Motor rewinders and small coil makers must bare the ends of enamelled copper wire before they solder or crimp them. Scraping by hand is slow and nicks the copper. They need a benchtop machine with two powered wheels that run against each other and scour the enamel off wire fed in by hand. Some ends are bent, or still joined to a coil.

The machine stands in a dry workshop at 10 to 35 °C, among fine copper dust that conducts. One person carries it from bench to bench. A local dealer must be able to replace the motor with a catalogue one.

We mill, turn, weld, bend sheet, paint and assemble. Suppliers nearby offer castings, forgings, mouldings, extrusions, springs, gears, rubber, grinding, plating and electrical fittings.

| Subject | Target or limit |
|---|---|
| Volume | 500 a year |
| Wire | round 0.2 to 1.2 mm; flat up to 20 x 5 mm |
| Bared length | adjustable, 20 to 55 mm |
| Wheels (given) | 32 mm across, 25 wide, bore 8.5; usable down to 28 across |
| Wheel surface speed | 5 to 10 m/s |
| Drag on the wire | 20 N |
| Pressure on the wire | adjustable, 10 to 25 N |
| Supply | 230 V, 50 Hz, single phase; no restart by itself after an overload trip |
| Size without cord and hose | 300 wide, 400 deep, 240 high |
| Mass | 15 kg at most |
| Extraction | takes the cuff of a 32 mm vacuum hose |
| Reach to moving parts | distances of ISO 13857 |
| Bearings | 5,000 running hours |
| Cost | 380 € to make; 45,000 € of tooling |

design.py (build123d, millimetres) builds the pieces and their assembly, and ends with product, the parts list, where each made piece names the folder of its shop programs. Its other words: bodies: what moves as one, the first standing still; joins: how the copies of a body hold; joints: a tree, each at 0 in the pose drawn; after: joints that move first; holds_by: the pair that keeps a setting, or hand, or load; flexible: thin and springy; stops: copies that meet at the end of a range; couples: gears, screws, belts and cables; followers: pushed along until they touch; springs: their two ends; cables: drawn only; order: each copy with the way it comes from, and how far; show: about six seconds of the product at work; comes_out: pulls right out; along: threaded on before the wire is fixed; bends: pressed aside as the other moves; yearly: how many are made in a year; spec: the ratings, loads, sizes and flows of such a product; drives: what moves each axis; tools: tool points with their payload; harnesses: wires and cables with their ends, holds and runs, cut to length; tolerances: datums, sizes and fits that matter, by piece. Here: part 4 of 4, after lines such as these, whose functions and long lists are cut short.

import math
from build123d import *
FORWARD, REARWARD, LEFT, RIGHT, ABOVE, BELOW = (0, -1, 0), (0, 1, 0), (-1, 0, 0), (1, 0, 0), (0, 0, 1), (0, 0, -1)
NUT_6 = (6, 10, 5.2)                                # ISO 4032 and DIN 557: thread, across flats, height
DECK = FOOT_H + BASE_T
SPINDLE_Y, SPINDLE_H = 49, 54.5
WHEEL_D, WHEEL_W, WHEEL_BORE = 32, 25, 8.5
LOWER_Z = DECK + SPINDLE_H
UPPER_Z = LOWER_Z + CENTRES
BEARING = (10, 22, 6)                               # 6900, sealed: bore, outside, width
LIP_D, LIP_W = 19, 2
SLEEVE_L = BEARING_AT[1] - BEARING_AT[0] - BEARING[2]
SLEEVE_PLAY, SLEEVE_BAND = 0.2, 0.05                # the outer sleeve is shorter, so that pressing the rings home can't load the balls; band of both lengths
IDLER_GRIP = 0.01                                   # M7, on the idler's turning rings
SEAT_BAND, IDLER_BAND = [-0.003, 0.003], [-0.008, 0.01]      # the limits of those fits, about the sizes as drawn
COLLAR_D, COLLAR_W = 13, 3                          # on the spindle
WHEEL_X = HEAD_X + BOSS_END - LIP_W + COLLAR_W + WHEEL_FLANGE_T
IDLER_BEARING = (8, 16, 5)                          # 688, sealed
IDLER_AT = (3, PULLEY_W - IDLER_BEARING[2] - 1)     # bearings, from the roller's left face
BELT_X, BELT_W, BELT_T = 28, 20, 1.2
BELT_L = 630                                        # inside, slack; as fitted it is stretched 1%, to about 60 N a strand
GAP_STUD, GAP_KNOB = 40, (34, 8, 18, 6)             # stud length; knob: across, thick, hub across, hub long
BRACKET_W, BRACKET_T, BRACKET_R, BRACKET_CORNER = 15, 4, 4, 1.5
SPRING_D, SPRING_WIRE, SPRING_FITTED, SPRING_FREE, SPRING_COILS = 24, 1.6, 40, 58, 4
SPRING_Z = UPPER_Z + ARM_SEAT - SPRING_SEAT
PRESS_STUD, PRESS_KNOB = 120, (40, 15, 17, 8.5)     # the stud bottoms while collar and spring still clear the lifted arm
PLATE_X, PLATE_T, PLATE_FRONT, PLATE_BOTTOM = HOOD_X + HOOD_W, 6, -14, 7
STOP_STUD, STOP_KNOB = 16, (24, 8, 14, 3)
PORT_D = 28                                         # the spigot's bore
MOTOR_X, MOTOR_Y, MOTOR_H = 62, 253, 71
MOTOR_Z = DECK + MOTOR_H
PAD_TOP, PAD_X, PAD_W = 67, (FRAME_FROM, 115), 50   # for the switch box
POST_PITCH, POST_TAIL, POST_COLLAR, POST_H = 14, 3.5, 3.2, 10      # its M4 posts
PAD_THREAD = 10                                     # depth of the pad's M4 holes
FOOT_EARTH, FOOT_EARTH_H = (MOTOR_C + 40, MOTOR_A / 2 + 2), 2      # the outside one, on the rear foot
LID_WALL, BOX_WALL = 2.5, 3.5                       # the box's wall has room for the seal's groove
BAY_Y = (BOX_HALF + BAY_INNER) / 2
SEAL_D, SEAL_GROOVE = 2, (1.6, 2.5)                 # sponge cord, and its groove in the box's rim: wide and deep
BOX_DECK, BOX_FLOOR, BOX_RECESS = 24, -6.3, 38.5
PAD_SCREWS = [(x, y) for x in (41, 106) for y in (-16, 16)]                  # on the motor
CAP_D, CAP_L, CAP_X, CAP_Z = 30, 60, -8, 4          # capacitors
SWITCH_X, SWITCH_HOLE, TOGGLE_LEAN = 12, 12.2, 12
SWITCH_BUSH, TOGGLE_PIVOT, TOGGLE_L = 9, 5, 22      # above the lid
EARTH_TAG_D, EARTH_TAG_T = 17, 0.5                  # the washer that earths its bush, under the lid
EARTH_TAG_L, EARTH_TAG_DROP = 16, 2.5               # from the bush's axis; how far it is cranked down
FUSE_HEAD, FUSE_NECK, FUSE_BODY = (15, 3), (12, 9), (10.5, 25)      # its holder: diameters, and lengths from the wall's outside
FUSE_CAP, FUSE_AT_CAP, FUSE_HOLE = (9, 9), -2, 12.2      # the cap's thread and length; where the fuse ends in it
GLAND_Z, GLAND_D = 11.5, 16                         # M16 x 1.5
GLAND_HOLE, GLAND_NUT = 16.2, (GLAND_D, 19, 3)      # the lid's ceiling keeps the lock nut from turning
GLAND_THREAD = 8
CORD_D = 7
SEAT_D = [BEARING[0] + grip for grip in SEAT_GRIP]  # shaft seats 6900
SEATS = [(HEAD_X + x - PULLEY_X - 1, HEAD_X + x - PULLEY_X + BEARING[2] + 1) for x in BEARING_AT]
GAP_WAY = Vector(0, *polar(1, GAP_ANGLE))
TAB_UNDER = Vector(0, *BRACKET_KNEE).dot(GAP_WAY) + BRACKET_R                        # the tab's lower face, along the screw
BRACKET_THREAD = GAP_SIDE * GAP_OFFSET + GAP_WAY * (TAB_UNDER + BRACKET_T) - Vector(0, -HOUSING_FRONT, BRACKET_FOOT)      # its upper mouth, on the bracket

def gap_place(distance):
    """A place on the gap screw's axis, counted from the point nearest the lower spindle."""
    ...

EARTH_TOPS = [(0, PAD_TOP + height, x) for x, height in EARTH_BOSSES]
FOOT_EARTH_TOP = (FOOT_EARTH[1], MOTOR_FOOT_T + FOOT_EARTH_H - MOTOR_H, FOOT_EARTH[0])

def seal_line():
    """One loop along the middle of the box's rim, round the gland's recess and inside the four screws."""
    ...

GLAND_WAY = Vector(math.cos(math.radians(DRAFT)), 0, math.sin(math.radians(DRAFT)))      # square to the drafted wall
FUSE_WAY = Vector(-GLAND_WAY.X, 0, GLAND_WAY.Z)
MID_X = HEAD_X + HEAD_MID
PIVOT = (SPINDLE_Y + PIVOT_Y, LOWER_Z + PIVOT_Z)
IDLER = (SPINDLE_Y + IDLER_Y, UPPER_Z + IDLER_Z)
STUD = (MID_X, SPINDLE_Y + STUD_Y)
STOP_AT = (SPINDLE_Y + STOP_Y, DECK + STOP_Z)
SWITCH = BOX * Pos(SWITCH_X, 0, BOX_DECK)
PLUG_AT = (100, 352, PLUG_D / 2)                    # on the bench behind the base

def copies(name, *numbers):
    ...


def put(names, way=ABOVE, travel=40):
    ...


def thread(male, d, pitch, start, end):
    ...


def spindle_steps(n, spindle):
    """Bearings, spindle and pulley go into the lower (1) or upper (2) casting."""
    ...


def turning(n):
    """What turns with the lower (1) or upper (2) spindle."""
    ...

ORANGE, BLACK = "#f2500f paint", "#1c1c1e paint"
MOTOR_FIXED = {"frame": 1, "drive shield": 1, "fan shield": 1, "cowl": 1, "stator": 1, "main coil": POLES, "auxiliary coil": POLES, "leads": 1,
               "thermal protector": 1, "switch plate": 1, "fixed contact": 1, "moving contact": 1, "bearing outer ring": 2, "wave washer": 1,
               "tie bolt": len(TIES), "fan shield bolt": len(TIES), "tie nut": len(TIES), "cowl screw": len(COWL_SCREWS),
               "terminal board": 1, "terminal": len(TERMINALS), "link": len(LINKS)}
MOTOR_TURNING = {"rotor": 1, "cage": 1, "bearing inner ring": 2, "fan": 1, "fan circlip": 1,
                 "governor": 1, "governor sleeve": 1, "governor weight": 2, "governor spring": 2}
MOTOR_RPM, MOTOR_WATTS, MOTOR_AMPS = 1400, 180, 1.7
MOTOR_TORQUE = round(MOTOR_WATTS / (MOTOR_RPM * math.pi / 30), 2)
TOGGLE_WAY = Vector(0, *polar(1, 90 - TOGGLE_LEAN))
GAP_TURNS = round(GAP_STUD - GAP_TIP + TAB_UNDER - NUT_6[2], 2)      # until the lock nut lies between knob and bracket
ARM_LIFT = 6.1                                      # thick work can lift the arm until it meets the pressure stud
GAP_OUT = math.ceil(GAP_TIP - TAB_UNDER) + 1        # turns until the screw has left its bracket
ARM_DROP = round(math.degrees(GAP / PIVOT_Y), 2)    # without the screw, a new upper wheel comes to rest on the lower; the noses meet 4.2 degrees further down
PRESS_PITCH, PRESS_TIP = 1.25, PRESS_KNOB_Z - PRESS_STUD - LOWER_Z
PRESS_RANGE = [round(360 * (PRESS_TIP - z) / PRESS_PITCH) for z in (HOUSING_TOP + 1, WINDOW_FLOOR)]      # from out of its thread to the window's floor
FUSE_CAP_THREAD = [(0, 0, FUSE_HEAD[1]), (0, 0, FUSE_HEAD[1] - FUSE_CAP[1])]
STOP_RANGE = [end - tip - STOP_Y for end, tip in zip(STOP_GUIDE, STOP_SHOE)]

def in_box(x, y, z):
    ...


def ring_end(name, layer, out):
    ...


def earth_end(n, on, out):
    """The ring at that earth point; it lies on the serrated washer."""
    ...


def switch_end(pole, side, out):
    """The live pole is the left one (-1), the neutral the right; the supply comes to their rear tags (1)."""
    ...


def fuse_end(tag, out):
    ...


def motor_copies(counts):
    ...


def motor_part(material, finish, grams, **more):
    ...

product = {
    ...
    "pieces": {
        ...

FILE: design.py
        "Idler bearing inner ring": {"bought": "BEARING 688"},
        "Idler bearing outer ring": {"bought": "BEARING 688"},
        "Idler washer": {"bought": "DIN7349 thick washer M4", "material": "steel", "finish": "zinc steel", "grams": 1.2},
        "Idler screw": {"bought": "ISO7045 M4x8"},
        "Gap bracket": {"folder": "gap_bracket", "material": "mild steel S235", "finish": "blackened steel",
                        "threads": [thread(False, 6, 1, BRACKET_THREAD, BRACKET_THREAD - GAP_WAY * BRACKET_T)]},
        "Bracket screw": {"bought": "ISO7380 M4x12", "finish": "zinc steel"},
        "Gap knob": {"bought": "star knob 34 with ball-ended stud M6 x 40", "material": "bakelite", "finish": "black plastic", "grams": 11},
        "Gap screw": {"bought": "star knob 34 with ball-ended stud M6 x 40", "material": "steel", "finish": "zinc steel", "grams": 10,
                      "threads": [thread(True, 6, 1, (0, 0, 0), (0, 0, 3 - GAP_STUD))]},
        "Gap lock nut": {"bought": "ISO4032 M6"},
        "Pressure spring": {"folder": "pressure_spring", "material": "spring steel", "finish": "blackened steel"},
        "Spring collar": {"folder": "spring_collar", "material": "free-cutting steel 11SMnPb30", "finish": "blackened steel"},
        "Collar nut": {"bought": "ISO4035 M8"},
        "Pressure knob": {"bought": f"star knob 40 with stud M8 x {PRESS_STUD}, class 8.8", "material": "bakelite", "finish": "black plastic", "grams": 22},
        "Pressure stud": {"bought": f"star knob 40 with stud M8 x {PRESS_STUD}, class 8.8", "material": "steel", "finish": "blackened steel", "grams": 39,
                          "threads": [thread(True, 8, 1.25, (0, 0, 0), (0, 0, -PRESS_STUD))]},
        "Hood": {"folder": "hood", "material": "aluminium A356", "finish": BLACK},
        "Hood screw": {"bought": "ISO7380 M5x20", "finish": "zinc steel"},
        "Dust outlet": {"folder": "dust_outlet", "material": "PA6-GF30", "finish": "black plastic"},
        "Dust outlet washer": {"bought": "ISO7089 M4", "finish": "blackened steel"},
        "Dust outlet screw": {"bought": "ISO7380 M4x12", "finish": "blackened steel"},
        "Dust port plug": {"bought": f"push-in blanking plug for a hole of {PORT_D}", "material": "rubber", "finish": "black rubber", "grams": 3.5},
        "Upper wheel guard": {"folder": "upper_wheel_guard", "material": "steel DC01", "finish": "blackened steel"},
        "Lower wheel guard": {"folder": "lower_wheel_guard", "material": "stainless steel 304", "finish": "stainless steel"},
        "Wheel guard washer": {"bought": "ISO7089 M4"},
        "Wheel guard screw": {"bought": "ISO7045 M4x10"},
        "Side plate": {"folder": "side_plate", "material": "PC", "finish": "clear"},
        "Side plate washer": {"bought": "ISO7089 M5"},
        "Side plate screw": {"bought": "hexagon head screw M5 x 16 with cross recess", "material": "steel", "finish": "zinc steel", "grams": 3.3,
                             "threads": [thread(True, 5, 0.8, (0, 0, 0), (0, 0, -16))]},
        "Length stop": {"folder": "length_stop", "material": "acetal (POM)", "finish": "#dcdcdc plastic"},
        "Stop knob": {"bought": "fluted knob 24 with stud M4 x 16", "material": "bakelite", "finish": "black plastic", "grams": 5},
        "Stop stud": {"bought": "fluted knob 24 with stud M4 x 16", "material": "steel", "finish": "zinc steel", "grams": 2,
                      "threads": [thread(True, 4, 0.7, (0, 0, 0), (0, 0, -STOP_STUD))]},
        "Motor frame": motor_part("aluminium", ORANGE, 850, threads=[
            *[thread(False, 4, 0.7, (y, PAD_TOP, x), (y, PAD_TOP - PAD_THREAD, x)) for x, y in PAD_SCREWS],
            *[thread(False, 4, 0.7, (y, top, x), (y, top - PAD_THREAD, x)) for y, top, x in EARTH_TOPS],
            thread(False, 4, 0.7, FOOT_EARTH_TOP, (FOOT_EARTH[1], -MOTOR_H, FOOT_EARTH[0]))]),
        "Motor drive shield": motor_part("aluminium", ORANGE, 260),
        "Motor fan shield": motor_part("aluminium", ORANGE, 240),
        "Motor cowl": motor_part("steel", ORANGE, 260),
        "Motor stator": motor_part("electrical steel M800-65A", "dark grey paint", 2100),
        "Motor main coil": motor_part("copper", "copper", 105),
        "Motor auxiliary coil": motor_part("copper", "copper", 55),
        "Motor leads": motor_part("copper", "white plastic", 6),
        "Motor thermal protector": motor_part("steel", "zinc steel", 2),
        "Motor switch plate": motor_part("bakelite", "#5a3620 plastic", 6),
        "Motor fixed contact": motor_part("brass", "brass", 0.6),
        "Motor moving contact": motor_part("phosphor bronze", "bronze", 5),
        "Motor rotor": motor_part("steel", "steel", 1600),
        "Motor cage": motor_part("aluminium", "aluminium", 155),
        "Motor governor": motor_part("steel", "zinc steel", 18),
        "Motor governor sleeve": motor_part("bakelite", "black plastic", 5),
        "Motor governor weight": motor_part("steel", "zinc steel", 19),
        "Motor governor spring": motor_part("spring steel", "steel", 1),
        "Motor fan": motor_part("PP", "#e6e2da plastic", 38),
        "Motor fan circlip": motor_part("spring steel", "blackened steel", 0.7),
        "Motor bearing inner ring": motor_part("steel", "steel", 14),
        "Motor bearing outer ring": motor_part("steel", "steel", 31),
        "Motor wave washer": motor_part("spring steel", "blackened steel", 1),
        "Motor tie bolt": motor_part("steel", ORANGE, 3),
        "Motor fan shield bolt": motor_part("steel", "zinc steel", 2),
        "Motor link": motor_part("brass", "brass", 1),
        "Motor tie nut": motor_part("steel", "zinc steel", 1),
        "Motor cowl screw": motor_part("steel", ORANGE, 0.6),
        "Motor terminal board": motor_part("bakelite", "black plastic", 14),

        "Motor terminal": motor_part("brass", "brass", 2, threads=[thread(True, 4, 0.7, (0, 0, POST_COLLAR), (0, 0, POST_H))]),
        "Terminal nut": {"bought": "ISO4032 M4", "finish": "brass"},
        "Motor lock washer": {"bought": "DIN6798 A serrated lock washer M6", "material": "spring steel", "finish": "zinc steel", "grams": 0.3},
        "Motor washer": {"bought": "ISO7093 wide washer M6", "material": "steel", "finish": "zinc steel", "grams": 2.8},
        "Motor bolt": {"bought": "hexagon head screw M6 x 20 with cross recess", "material": "steel", "finish": "zinc steel", "grams": 6,
                       "threads": [thread(True, 6, 1, (0, 0, 0), (0, 0, -20))]},
        "Motor nut": {"bought": "DIN557 square nut M6", "material": "steel", "finish": "zinc steel", "grams": 3,
                      "threads": [thread(False, 6, 1, (0, 0, 0), (0, 0, NUT_6[2]))]},
        "Key": {"bought": "DIN6885 A parallel key 5 x 5 x 20", "material": "steel", "finish": "steel", "grams": 3.7},
        "Motor pulley": {"folder": "motor_pulley", "material": "aluminium 6061-T6", "finish": "aluminium"},
        "Motor pulley set screw": {"bought": "ISO4026 M4x8"},
        "Belt": {"bought": f"endless flat belt {BELT_W} x {BELT_T} x {BELT_L}, polyamide core, rubber on both faces",
                 "material": "rubber NBR", "finish": "#4fae8f rubber", "grams": 18},
        "Box gasket": {"folder": "box_gasket", "material": "foam", "finish": "black rubber"},
        "Switch box": {"folder": "switch_box", "material": "ABS V0", "finish": "#f2500f plastic"},
        "Box sleeve": {"bought": "compression limiter for M4, 6 x 4.5", "material": "steel", "finish": "zinc steel", "grams": 0.5},
        "Box washer": {"bought": "ISO7089 M4"},
        "Box spring washer": {"bought": "DIN137 M4"},
        "Box screw": {"bought": "ISO7045 M4x14"},
        "Earth lock washer": {"bought": "DIN6798 A serrated lock washer M4", "material": "spring steel", "finish": "zinc steel", "grams": 0.1},
        "Earth spring washer": {"bought": "DIN6796 conical spring washer M4", "material": "spring steel", "finish": "zinc steel", "grams": 0.4},
        "Earth screw": {"bought": "ISO7045 M4x10"},
        "Earth strap screw": {"bought": "ISO4017 M4x10"},
        "Run capacitor": {"bought": "motor run capacitor 8 uF 450 V with leads, 30 x 60", "material": "PP", "finish": "white plastic", "grams": 50},
        "Start capacitor": {"bought": "motor start capacitor 50 uF 250 V with leads, 30 x 60", "material": "PP", "finish": "black plastic", "grams": 55},
        "Lid seal": {"bought": f"closed-cell EPDM sponge cord {SEAL_D}, glued to a ring of {seal_line().length:.0f}",
                     "material": "foam", "finish": "black rubber", "grams": 0.8},
        "Switch lid": {"folder": "switch_lid", "material": "ABS V0", "finish": "#f2500f plastic"},
        "Lid screw": {"bought": "TAPPING 2.9x25"},
        "Toggle switch": {"bought": "two-pole toggle switch 250 V 15 A, on-off, bush M12", "material": "brass", "finish": "chrome", "grams": 26,
                          "threads": [thread(True, 12, 0.75, (0, 0, -LID_WALL), (0, 0, SWITCH_BUSH))]},
        "Toggle lever": {"bought": "two-pole toggle switch 250 V 15 A, on-off, bush M12", "material": "brass", "finish": "chrome", "grams": 4},
        "Switch earth tag": {"bought": "toothed earth tag washer for a bush M12", "material": "phosphor bronze", "finish": "bronze", "grams": 0.6},
        "Legend plate": {"bought": "on-off legend plate for an M12 toggle switch", "material": "aluminium", "finish": "aluminium", "grams": 1},
        "Switch nut": {"bought": "panel nut M12 x 0.75", "material": "brass", "finish": "chrome", "grams": 1.5,
                       "threads": [thread(False, 12, 0.75, (0, 0, 0), (0, 0, 2.5))]},
        "Cable gland": {"bought": "cable gland M16 x 1.5 for cords of 5 to 8", "material": "PA6", "finish": "#f2500f plastic", "grams": 7,
                        "threads": [thread(True, GLAND_D, 1.5, (0, 0, 0), (0, 0, -GLAND_THREAD))]},
        "Gland lock nut": {"bought": "brass lock nut M16 x 1.5 for a cable gland", "material": "brass", "finish": "brass", "grams": 2.8,
                           "threads": [thread(False, GLAND_D, 1.5, (0, 0, 0), (0, 0, GLAND_NUT[2]))]},
        "Capacitor pad": {"bought": "self-adhesive foam pad 40 x 12 x 8", "material": "foam", "finish": "black rubber", "grams": 0.5},
        "Fuse holder": {"bought": "panel fuse holder 5 x 20, 250 V 10 A, touch-proof", "material": "bakelite", "finish": "black plastic", "grams": 4,
                        "threads": [thread(True, FUSE_NECK[0], 1, (0, 0, 0), (0, 0, -FUSE_NECK[1])), thread(False, FUSE_CAP[0], 1, *FUSE_CAP_THREAD)]},
        "Fuse holder nut": {"bought": "panel nut M12 x 1", "material": "PA6", "finish": "black plastic", "grams": 0.3,
                            "threads": [thread(False, FUSE_NECK[0], 1, (0, 0, 0), (0, 0, 3))]},
        "Fuse": {"bought": "ceramic fuse 5 x 20, T 4 A H 250 V", "material": "ceramic", "finish": "white plastic", "grams": 1},
        "Fuse cap": {"bought": "slotted screw cap for a fuse holder 5 x 20", "material": "bakelite", "finish": "black plastic", "grams": 1,
                     "threads": [thread(True, FUSE_CAP[0], 1, *FUSE_CAP_THREAD)]},
        "Mains plug": {"bought": "moulded mains plug CEE 7/7 250 V 16 A", "material": "PVC", "finish": "black plastic", "grams": 45},
    },
    "bodies": {
        "frame": ["Base-1"],
        "motor rotor": [*motor_copies(MOTOR_TURNING), "Key-1", "Motor pulley-1", "Motor pulley set screw-1"],
        "lower spindle": ["Lower spindle-1", "Left-hand wheel nut-1", *turning(1)],
        "arm": ["Arm-1", *copies("Pivot bush", 1, 2), *copies("Spindle bearing outer ring", 3, 4), "Outer sleeve-2", "Circlip-2",
                "Idler axle-1", "Idler sleeve-1", *copies("Idler bearing inner ring", 1, 2), "Idler washer-1", "Idler screw-1"],
        "upper spindle": ["Upper spindle-1", "Right-hand wheel nut-1", *turning(2)],
        "idler": ["Idler-1", *copies("Idler bearing outer ring", 1, 2)],
        "gap screw": ["Gap screw-1", "Gap knob-1"],
        "gap lock nut": ["Gap lock nut-1"],
        "pressure knob": ["Pressure stud-1", "Pressure knob-1", "Collar nut-1", "Spring collar-1"],
        "length stop": ["Length stop-1"],
        "stop knob": ["Stop stud-1", "Stop knob-1"],
        "toggle": ["Toggle lever-1"],
    },
    "joins": [
        ["Belt guard plate-1", "Belt guard rim-1", "weld"],      # TIG, stitched inside
        *[[bush, "Arm-1", "press"] for bush in copies("Pivot bush", 1, 2)],
        *[[f"Spindle bearing inner ring-{n}", spindle, "press"] for spindle, pair in (("Lower spindle-1", (1, 2)), ("Upper spindle-1", (3, 4))) for n in pair],
        *[[outer, "Idler-1", "press"] for outer in copies("Idler bearing outer ring", 1, 2)],
        ["Circlip-1", "Housing-1", "snap"], ["Circlip-2", "Arm-1", "snap"], ["Dust port plug-1", "Dust outlet-1", "press"],
        *[[pad, "Switch lid-1", "glue"] for pad in copies("Capacitor pad", 1, 2)],
    ],
    # The motor slides 4 each way in the base's slots.
    "joints": [
        {"name": "motor", "type": "hinge", "on": "frame", "moves": "motor rotor", "at": [MOTOR_X, MOTOR_Y, MOTOR_Z], "axis": LEFT},
        {"name": "lower wheel", "type": "hinge", "on": "frame", "moves": "lower spindle", "at": [MID_X, SPINDLE_Y, LOWER_Z], "axis": LEFT},
        {"name": "arm lift", "type": "hinge", "on": "frame", "moves": "arm", "at": [MID_X, *PIVOT], "axis": LEFT, "range": [-ARM_DROP, ARM_LIFT]},
        {"name": "upper wheel", "type": "hinge", "on": "arm", "moves": "upper spindle", "at": [MID_X, SPINDLE_Y, UPPER_Z], "axis": LEFT},
        {"name": "idler", "type": "hinge", "on": "arm", "moves": "idler", "at": [BELT_X + BELT_W / 2, *IDLER], "axis": LEFT},
        {"name": "gap", "type": "screw", "on": "frame", "moves": "gap screw", "at": list(gap_place(TAB_UNDER).position), "axis": list(GAP_WAY),
         "pitch": 1, "range": [-360 * GAP_OUT, 360 * GAP_TURNS], "comes_out": True,
         "after": {"gap lock": -360 * GAP_TURNS}, "holds_by": ["Gap lock nut-1", "Gap bracket-1"]},
        {"name": "gap lock", "type": "screw", "on": "gap screw", "moves": "gap lock nut", "at": list(gap_place(TAB_UNDER).position), "axis": list(GAP_WAY),
         "pitch": 1, "range": [-360 * GAP_TURNS, 0]},
        {"name": "pressure", "type": "screw", "on": "frame", "moves": "pressure knob", "at": [*STUD, LOWER_Z], "axis": BELOW,
         "pitch": PRESS_PITCH, "range": PRESS_RANGE, "comes_out": True, "holds_by": ["Pressure spring-1", "Spring collar-1"]},
        {"name": "strip length", "type": "slide", "on": "frame", "moves": "length stop", "at": [PLATE_X, *STOP_AT], "axis": REARWARD,
         "range": STOP_RANGE, "after": {"stop clamp": 90}, "holds_by": ["Stop knob-1", "Side plate-1"]},
        {"name": "stop clamp", "type": "screw", "on": "length stop", "moves": "stop knob", "at": [PLATE_X, *STOP_AT], "axis": RIGHT,
         "pitch": 0.7, "range": [0, 360 * STOP_STUD / 0.7], "comes_out": True},
        {"name": "switch", "type": "hinge", "on": "frame", "moves": "toggle", "at": list((SWITCH * Pos(0, 0, TOGGLE_PIVOT)).position), "axis": RIGHT,
         "range": [0, 2 * TOGGLE_LEAN], "holds_by": ["Toggle lever-1", "Toggle switch-1"]},
    ],
    "stops": [
        *[{"joint": "strip length", "at": end, "between": ["Length stop-1", "Side plate-1"]} for end in STOP_RANGE],
        {"joint": "arm lift", "at": -ARM_DROP, "between": ["Brush wheel-2", "Brush wheel-1"]},
        {"joint": "arm lift", "at": ARM_LIFT, "between": ["Arm-1", "Pressure stud-1"]},
        {"joint": "gap", "at": 360 * GAP_TURNS, "between": ["Gap lock nut-1", "Gap bracket-1"]},
        {"joint": "gap lock", "at": -360 * GAP_TURNS, "between": ["Gap lock nut-1", "Gap knob-1"]},
        {"joint": "pressure", "at": PRESS_RANGE[1], "between": ["Pressure stud-1", "Housing-1"]},
    ],
    "couples": [
        {"follows": "lower wheel", "drive": "motor", "between": ["Spindle pulley-1", "Motor pulley-1"], "belt": "Belt-1"},
        {"follows": "upper wheel", "drive": "motor", "between": ["Spindle pulley-2", "Motor pulley-1"], "belt": "Belt-1", "crossed": True},
        {"follows": "idler", "drive": "motor", "between": ["Idler-1", "Motor pulley-1"], "belt": "Belt-1"},
    ],
    "followers": [{"joint": "arm lift", "between": ["Arm-1", "Gap screw-1"], "toward": -1}],
    "bends": [["Belt-1", name] for name in ("Idler-1", "Spindle pulley-2", *copies("Idler bearing outer ring", 1, 2))],
    "springs": [{"copy": "Pressure spring-1", "from": ["arm", [*STUD, SPRING_Z]], "to": ["pressure knob", [*STUD, SPRING_Z + SPRING_FITTED]]}],
    "drives": [{"joint": "motor", "by": ["Motor frame-1", "Motor rotor-1"], "rated": MOTOR_TORQUE, "peak": 2.2 * MOTOR_TORQUE,
                "speed": 6 * MOTOR_RPM, "brake": False}],
    "tools": [{"on": "Brush wheel-1", "at": [WHEEL_X + WHEEL_W / 2, SPINDLE_Y, LOWER_Z], "payload_kg": 4.5}],      # the wire, under the spring's full pressure
    # The set screws, the idler's axle and its end screw, and the dust outlet's screws go in with thread locker.
    # The motor's bolts stay slack until the belt is on and the motor is drawn back. The cord goes through the gland before
    # its cores get their ends, and the lid is then held over the box to connect them
    "order": [
        put(["Base-1"]), put(copies("Foot", *range(1, 7)), BELOW, 20), put(copies("Foot screw", *range(1, 7)), BELOW, 20),
        {"group": "head", "steps": [
            put(["Housing-1"]), *spindle_steps(1, "Lower spindle-1"), put(["Pulley set screw-1"], ABOVE, 20),
            put(["Gap bracket-1"], FORWARD), put(copies("Bracket screw", 1, 2), FORWARD),
            {"group": "arm", "steps": [
                put(["Arm-1"]), put(["Pivot bush-1"], LEFT, 20), put(["Pivot bush-2"], RIGHT, 20),
                *spindle_steps(2, "Upper spindle-1"), put(["Pulley set screw-2"], ABOVE, 20),
                put(["Idler axle-1"], LEFT, 20),
                {"group": "idler", "steps": [
                    put(["Idler-1"]), put(["Idler bearing inner ring-2", "Idler bearing outer ring-2"], RIGHT, 15), put(["Idler sleeve-1"], LEFT, 35),
                    put(["Idler bearing inner ring-1", "Idler bearing outer ring-1"], LEFT, 15)]},
                put(["@idler"], LEFT), put(["Idler washer-1"], LEFT, 10), put(["Idler screw-1"], LEFT, 20)]},
            put(["@arm"]), put(copies("Pivot shim", 1, 2), REARWARD, 30), put(["Pivot pin-1"], LEFT, 60), put(["Pivot set screw-1"], ABOVE, 15),
            put(["Pressure spring-1"]),
            {"group": "pressure knob", "steps": [
                put(["Pressure knob-1", "Pressure stud-1"]), put(["Collar nut-1"], BELOW, PRESS_STUD), put(["Spring collar-1"], BELOW, PRESS_STUD)]},
            put(["@pressure knob"], ABOVE, PRESS_STUD),
            {"group": "gap screw", "steps": [put(["Gap knob-1", "Gap screw-1"]), put(["Gap lock nut-1"], GAP_WAY, 45)]},
            put(["@gap screw"], -GAP_WAY, 45)]},
        put(["@head"]), put(copies("Housing washer", 1, 2, 3, 4), ABOVE, 12), put(copies("Housing spring washer", 1, 2, 3, 4), ABOVE, 12),
        put(copies("Housing screw", 1, 2, 3, 4), ABOVE, 24),
        put(["Hood-1"], RIGHT, 70), put(copies("Hood screw", 1, 2), ABOVE, 30),
        put(["Dust outlet-1"], REARWARD, 30), put(copies("Dust outlet washer", 1, 2, 3), REARWARD, 10), put(copies("Dust outlet screw", 1, 2, 3), REARWARD, 20),
        put(["Dust port plug-1"], ABOVE, 15),
        put(copies("Wheel flange", 1, 3), RIGHT, 50), put(copies("Brush wheel", 1, 2), RIGHT, 50), put(copies("Wheel flange", 2, 4), RIGHT, 25),
        put(["Left-hand wheel nut-1", "Right-hand wheel nut-1"], RIGHT, 25),
        put(["Lower wheel guard-1", "Upper wheel guard-1"], RIGHT, 60),
        put(copies("Wheel guard washer", 1, 2, 3, 4), FORWARD, 20), put(copies("Wheel guard screw", 1, 2, 3, 4), FORWARD, 25),
        {"group": "side plate", "steps": [put(["Side plate-1"]), put(["Length stop-1"], LEFT, 15), put(["Stop knob-1", "Stop stud-1"], RIGHT, 25)]},
        put(["@side plate"], RIGHT, 60), put(copies("Side plate washer", 1, 2, 3), RIGHT, 10), put(copies("Side plate screw", 1, 2, 3), RIGHT, 25),
        {"group": "motor", "steps": [
            put(motor_copies(MOTOR_FIXED | MOTOR_TURNING)), put(["Key-1"], ABOVE, 10), put(["Motor pulley-1"], LEFT), put(["Motor pulley set screw-1"])]},
        put(["@motor"]), put(copies("Motor lock washer", 1, 2, 3, 4), ABOVE, 8), put(copies("Motor washer", 1, 2, 3, 4), ABOVE, 8),
        put(copies("Motor bolt", 1, 2, 3, 4), ABOVE, 20.2), put(copies("Motor lock washer", 5, 6, 7, 8), BELOW, 15), put(copies("Motor nut", 1, 2, 3, 4), BELOW, 15),
        put(copies("Earth lock washer", 3, 4), ABOVE, 8), put(copies("Earth spring washer", 3, 4), ABOVE, 8), put(copies("Earth strap screw", 1, 2), ABOVE, 12),
        put(["Belt-1"], LEFT),
        put(["Box gasket-1"]), put(["Switch box-1"]),
        *[put(copies(name, 1, 2, 3, 4)) for name in ("Box sleeve", "Box washer", "Box spring washer", "Box screw")],
        put(["Lid seal-1"]), put(copies("Earth lock washer", 1, 2)), put(["Mains plug-1"]), put(["Run capacitor-1"]), put(["Start capacitor-1"]),
        put(copies("Earth spring washer", 1, 2)), put(copies("Earth screw", 1, 2)), put(copies("Terminal nut", *range(1, 7))),
        {"group": "lid", "steps": [
            put(["Switch lid-1"]), put(copies("Capacitor pad", 1, 2), BELOW), put(["Switch earth tag-1"], BELOW),
            {"put": ["Toggle switch-1", "Toggle lever-1"], "path": [[0, 0, -14], list(-TOGGLE_WAY * 35)]},
            *[{"put": [name], "path": [[0, 0, SWITCH_BUSH + 1], list(TOGGLE_WAY * 25)]} for name in ("Legend plate-1", "Switch nut-1")],
            put(["Gland lock nut-1"], BELOW), put(["Cable gland-1"], GLAND_WAY), put(["Fuse holder-1"], FUSE_WAY),
            {"put": ["Fuse holder nut-1"], "path": [list(-FUSE_WAY * 28), [0, 0, -30]]}]},
        put(["@lid"]), put(copies("Lid screw", 1, 2, 3, 4)), put(["Fuse-1"], FUSE_WAY, 30), put(["Fuse cap-1"], FUSE_WAY, 15),
        {"group": "belt guard", "steps": [put(["Belt guard rim-1"]), put(["Belt guard plate-1"], LEFT, 10)]},
        put(["@belt guard"], LEFT, 60), put(copies("Belt guard screw", 1, 2), ABOVE, 20),
    ],
    # Supply: 230 V, 50 Hz, 1.7 A, from the plug by a cord 3 x 0.75 through the gland. The plug goes in either way round, so the toggle
    # breaks both poles: live runs through the fuse and one pole to TB1, neutral through the other to U2. Earth, the longest core, goes
    # to a screw on the motor's frame that holds nothing else. From a second screw a wire earths the toggle's bush, and from a third
    # a strap the base.
    # In the motor, the thermal protector lies on TB1 and U1, the four main coils in series on U1 and U2, the four auxiliary ones on
    # Z2 and Z1, and the centrifugal switch's contacts on V2 and U2. The link joins U1 to Z2, so both windings are fed through the
    # protector, and the shaft turns anticlockwise. The run capacitor joins Z1 to U2, and the start capacitor Z1 to V2 until the
    # centrifugal switch opens, at three quarters of the speed.
    "harnesses": [
        {"name": "Earth strap", "after": "Earth lock washer-3",
         "ends": {"motor": earth_end(3, "Motor frame-1", (-1, 0.6)), "base": earth_end(4, "Base-1", RIGHT)},
         "runs": [["motor", 56, [112, 324, DECK + 10], "base"]],
         "wires": [["PE", "motor.1", "base.1", "1.5 mm2 green-yellow"]]},
        {"name": "Run capacitor leads", "after": "Run capacitor-1",
         "ends": {"can": {"on": "Run capacitor-1", "by": "lead", "at": in_box(CAP_X, -BAY_Y, CAP_Z), "out": LEFT, "row": FORWARD, "pitch": 4},
                  "u2": ring_end("U2", 1, (-0.1, -1, 0)), "z1": ring_end("Z1", 1, (1, -0.4, 0))},
         "runs": [["can", 23, "u2"],
                  ["can", 95, in_box(-20, -41, -1), in_box(-18, -30, -1), in_box(-4, -24, 0), in_box(8, -12, 2), in_box(8, 2, 3.5), "z1"]],
         "wires": [["N switched", "can.1", "u2.1", "0.5 mm2 red", 0.7], ["Z1", "can.2", "z1.1", "0.5 mm2 red", 0.7]]},
        {"name": "Start capacitor leads", "after": "Start capacitor-1",
         "ends": {"can": {"on": "Start capacitor-1", "by": "lead", "at": in_box(CAP_X, BAY_Y, CAP_Z), "out": LEFT, "row": REARWARD, "pitch": 4},
                  "z1": ring_end("Z1", 0, (-0.1, 1, 0)), "v2": ring_end("V2", 0, (-0.1, 1, 0))},
         "runs": [["can", 22, "z1"], ["can", 37, in_box(-24, 42, 4), "v2"]],
         "wires": [["Z1", "can.1", "z1.1", "0.5 mm2 black"], ["V2", "can.2", "v2.1", "0.5 mm2 black"]]},
        {"name": "Switched live", "after": "Start capacitor-1",
         "ends": {"out": switch_end(-1, -1, (-1, -0.5)), "tb1": ring_end("TB1", 0, LEFT)},
         "runs": [["out", 95, in_box(-6, -21, 14), in_box(-24, -20, 18), in_box(-44, -26, 17), in_box(-54, -24, 11), in_box(-50, -15, 6), "tb1"]],
         "wires": [["L switched", "out.1", "tb1.1", "0.75 mm2 brown", MOTOR_AMPS]]},
        {"name": "Switched neutral", "after": "Start capacitor-1",
         "ends": {"out": switch_end(1, -1, (-0.4, -1)), "u2": ring_end("U2", 0, (-0.65, -0.76, 0))},
         "runs": [["out", 105, in_box(8, -26, 14), in_box(-12, -30, 18), in_box(-28, -44, 17), in_box(-40, -44, 11), in_box(-36, -34, 6), "u2"]],
         "wires": [["N switched", "out.1", "u2.1", "0.75 mm2 blue", MOTOR_AMPS]]},
        {"name": "Fused live", "after": "Fuse holder nut-1",
         "ends": {"fuse": fuse_end(1, (0.3, -1)), "in": switch_end(-1, 1, (-1, 0.3))},
         "runs": [["fuse", 60, in_box(-34, 26, 15), in_box(-22, 21, 16), in_box(-6, 21, 13), "in"]],
         "wires": [["L fused", "fuse.1", "in.1", "0.75 mm2 brown", MOTOR_AMPS]]},
        {"name": "Switch earth", "after": "Start capacitor-1",
         "ends": {"tag": {"on": "Switch earth tag-1", "by": "solder", "out": LEFT,
                          "at": in_box(SWITCH_X - EARTH_TAG_L, 0, BOX_DECK - LID_WALL - EARTH_TAG_DROP - EARTH_TAG_T / 2)},
                  "pe": earth_end(2, "Motor frame-1", LEFT)},
         "runs": [["tag", 95, in_box(-16, 2, 19), in_box(-27, 6, 18), in_box(-34, -2, 17), in_box(-24, -10, 17), in_box(-10, -9, 15), in_box(-3, -6, 8), "pe"]],
         "wires": [["PE", "tag.1", "pe.1", "0.75 mm2 green-yellow"]]},
        {"name": "Mains cord", "after": "Start capacitor-1",
         "ends": {"plug": {"on": "Mains plug-1", "by": "mould", "at": PLUG_AT, "out": RIGHT},
                  "strip": {"on": "Cable gland-1", "by": "strip", "at": in_box(BOX_RECESS - GLAND_THREAD - 1, 0, GLAND_Z), "along": LEFT},
                  "in": {**fuse_end(0, (1, -0.8)), "after": "Fuse holder nut-1"},
                  "n": {**switch_end(1, 1, (-0.6, 0.8)), "after": "Fuse holder nut-1"},
                  "pe": earth_end(1, "Motor frame-1", REARWARD)},
         "holds": {"gland": {"by": "Cable gland-1", "at": in_box(BOX_RECESS + 7, 0, GLAND_Z), "along": RIGHT}},
         "runs": [["plug", 280, [138, 350, 28], [180, 342, 58], [210, 326, 105], [225, 305, 142], [230, 288, 160], [232, 272, 171], [226, 258, 175],
                   [213, 253, 175], "gland", 16, "strip"],
                  ["strip", 90, in_box(25, 10, 7), in_box(20, 22, 4), in_box(4, 25, 6), in_box(-16, 29, 13), "in"],
                  ["strip", 70, in_box(25, 10, 13), in_box(28, 23, 16), in_box(21, 31, 17), in_box(13, 27, 14), "n"],
                  ["strip", 155, in_box(24, 10, 17), in_box(16, 19, 19), in_box(-6, 26, 19), in_box(-16, 40, 19), in_box(-22, 53, 12), in_box(-34, 52, -2),
                   in_box(-44, 40, -3), in_box(-44, 26, 2), "pe"]],
         "cables": [{"kind": "3x0.75 rubber cord", "d": CORD_D - 0.2, "from": "plug", "to": "strip",
                     "cores": [["L", "1", "1", "brown", MOTOR_AMPS], ["N", "2", "2", "blue", MOTOR_AMPS], ["PE", "3", "3", "green-yellow"]]}],
         "wires": [["L", "strip.1", "in.1", "0.75 mm2 brown", MOTOR_AMPS], ["N", "strip.2", "n.1", "0.75 mm2 blue", MOTOR_AMPS],
                   ["PE", "strip.3", "pe.1", "0.75 mm2 green-yellow"]]},
    ],
    "show": [
        {"move": {"gap lock": -360 * GAP_TURNS, "stop clamp": 90}, "seconds": 0.5},
        {"move": {"gap": 360 * GAP_TURNS, "strip length": STOP_RANGE[0]}, "seconds": 1.2},
        {"move": {"gap": 0, "strip length": -10, "pressure": 720}, "seconds": 1.2},
        {"move": {"gap lock": 0, "stop clamp": 0}, "seconds": 0.5},
        {"move": {"switch": 2 * TOGGLE_LEAN}, "seconds": 0.3},
        {"move": {"motor": 720}, "seconds": 3, "steady": True},
    ],
    # The rings that turn under the belt's pull sit in j5, k5 and M7, so that they don't creep
    "tolerances": {
        **{spindle: {"features": [{"at": [0, -d / 2, sum(seat) / 2], "size": SEAT_BAND} for d, seat in zip(SEAT_D, SEATS)]}
           for spindle in ("Lower spindle", "Upper spindle")},
        "Idler": {"features": [{"at": [0, (IDLER_BEARING[1] - IDLER_GRIP) / 2, z + IDLER_BEARING[2] / 2], "size": IDLER_BAND} for z in IDLER_AT]},
        **{sleeve: {"datums": [[0, r, 0]], "features": [{"at": [0, r, length], "place": SLEEVE_BAND}]}
           for sleeve, r, length in (("Inner sleeve", (BEARING[0] + COLLAR_D) / 4, SLEEVE_L), ("Outer sleeve", (LIP_D + BEARING[1]) / 4, SLEEVE_L - SLEEVE_PLAY))},
    },
    "spec": {
        "size": [271, 381, 214],      # with the plug behind the base
        "grams": 12000,
        "volts": 230, "watts": MOTOR_WATTS,
        "work": [{"drive": "motor", "by": "motor", "out": "lower wheel", "travel": 1160,
                  "newtons": 20 * WHEEL_D / 2, "rated": 1000 * MOTOR_TORQUE}],      # a turn of the motor, less slip; 20 N of pull on the wire
        "loads": [{"on": "Spindle pulley-1", "newtons": 110, "way": REARWARD, "at": [BELT_X + BELT_W / 2, SPINDLE_Y, LOWER_Z]},      # the belt's pull
                  {"on": "Idler-1", "newtons": 140, "way": REARWARD, "at": [BELT_X + BELT_W / 2, *IDLER]},
                  {"on": "Brush wheel-1", "newtons": 45, "way": BELOW, "at": [WHEEL_X + WHEEL_W / 2, SPINDLE_Y, LOWER_Z]}],      # the wire between the wheels
        "mates": [["Motor frame-1", "IEC 71 feet"], ["Base-1", "IEC 71 base"], ["Motor pulley-1", "keyed hub 14"]],
    },
}
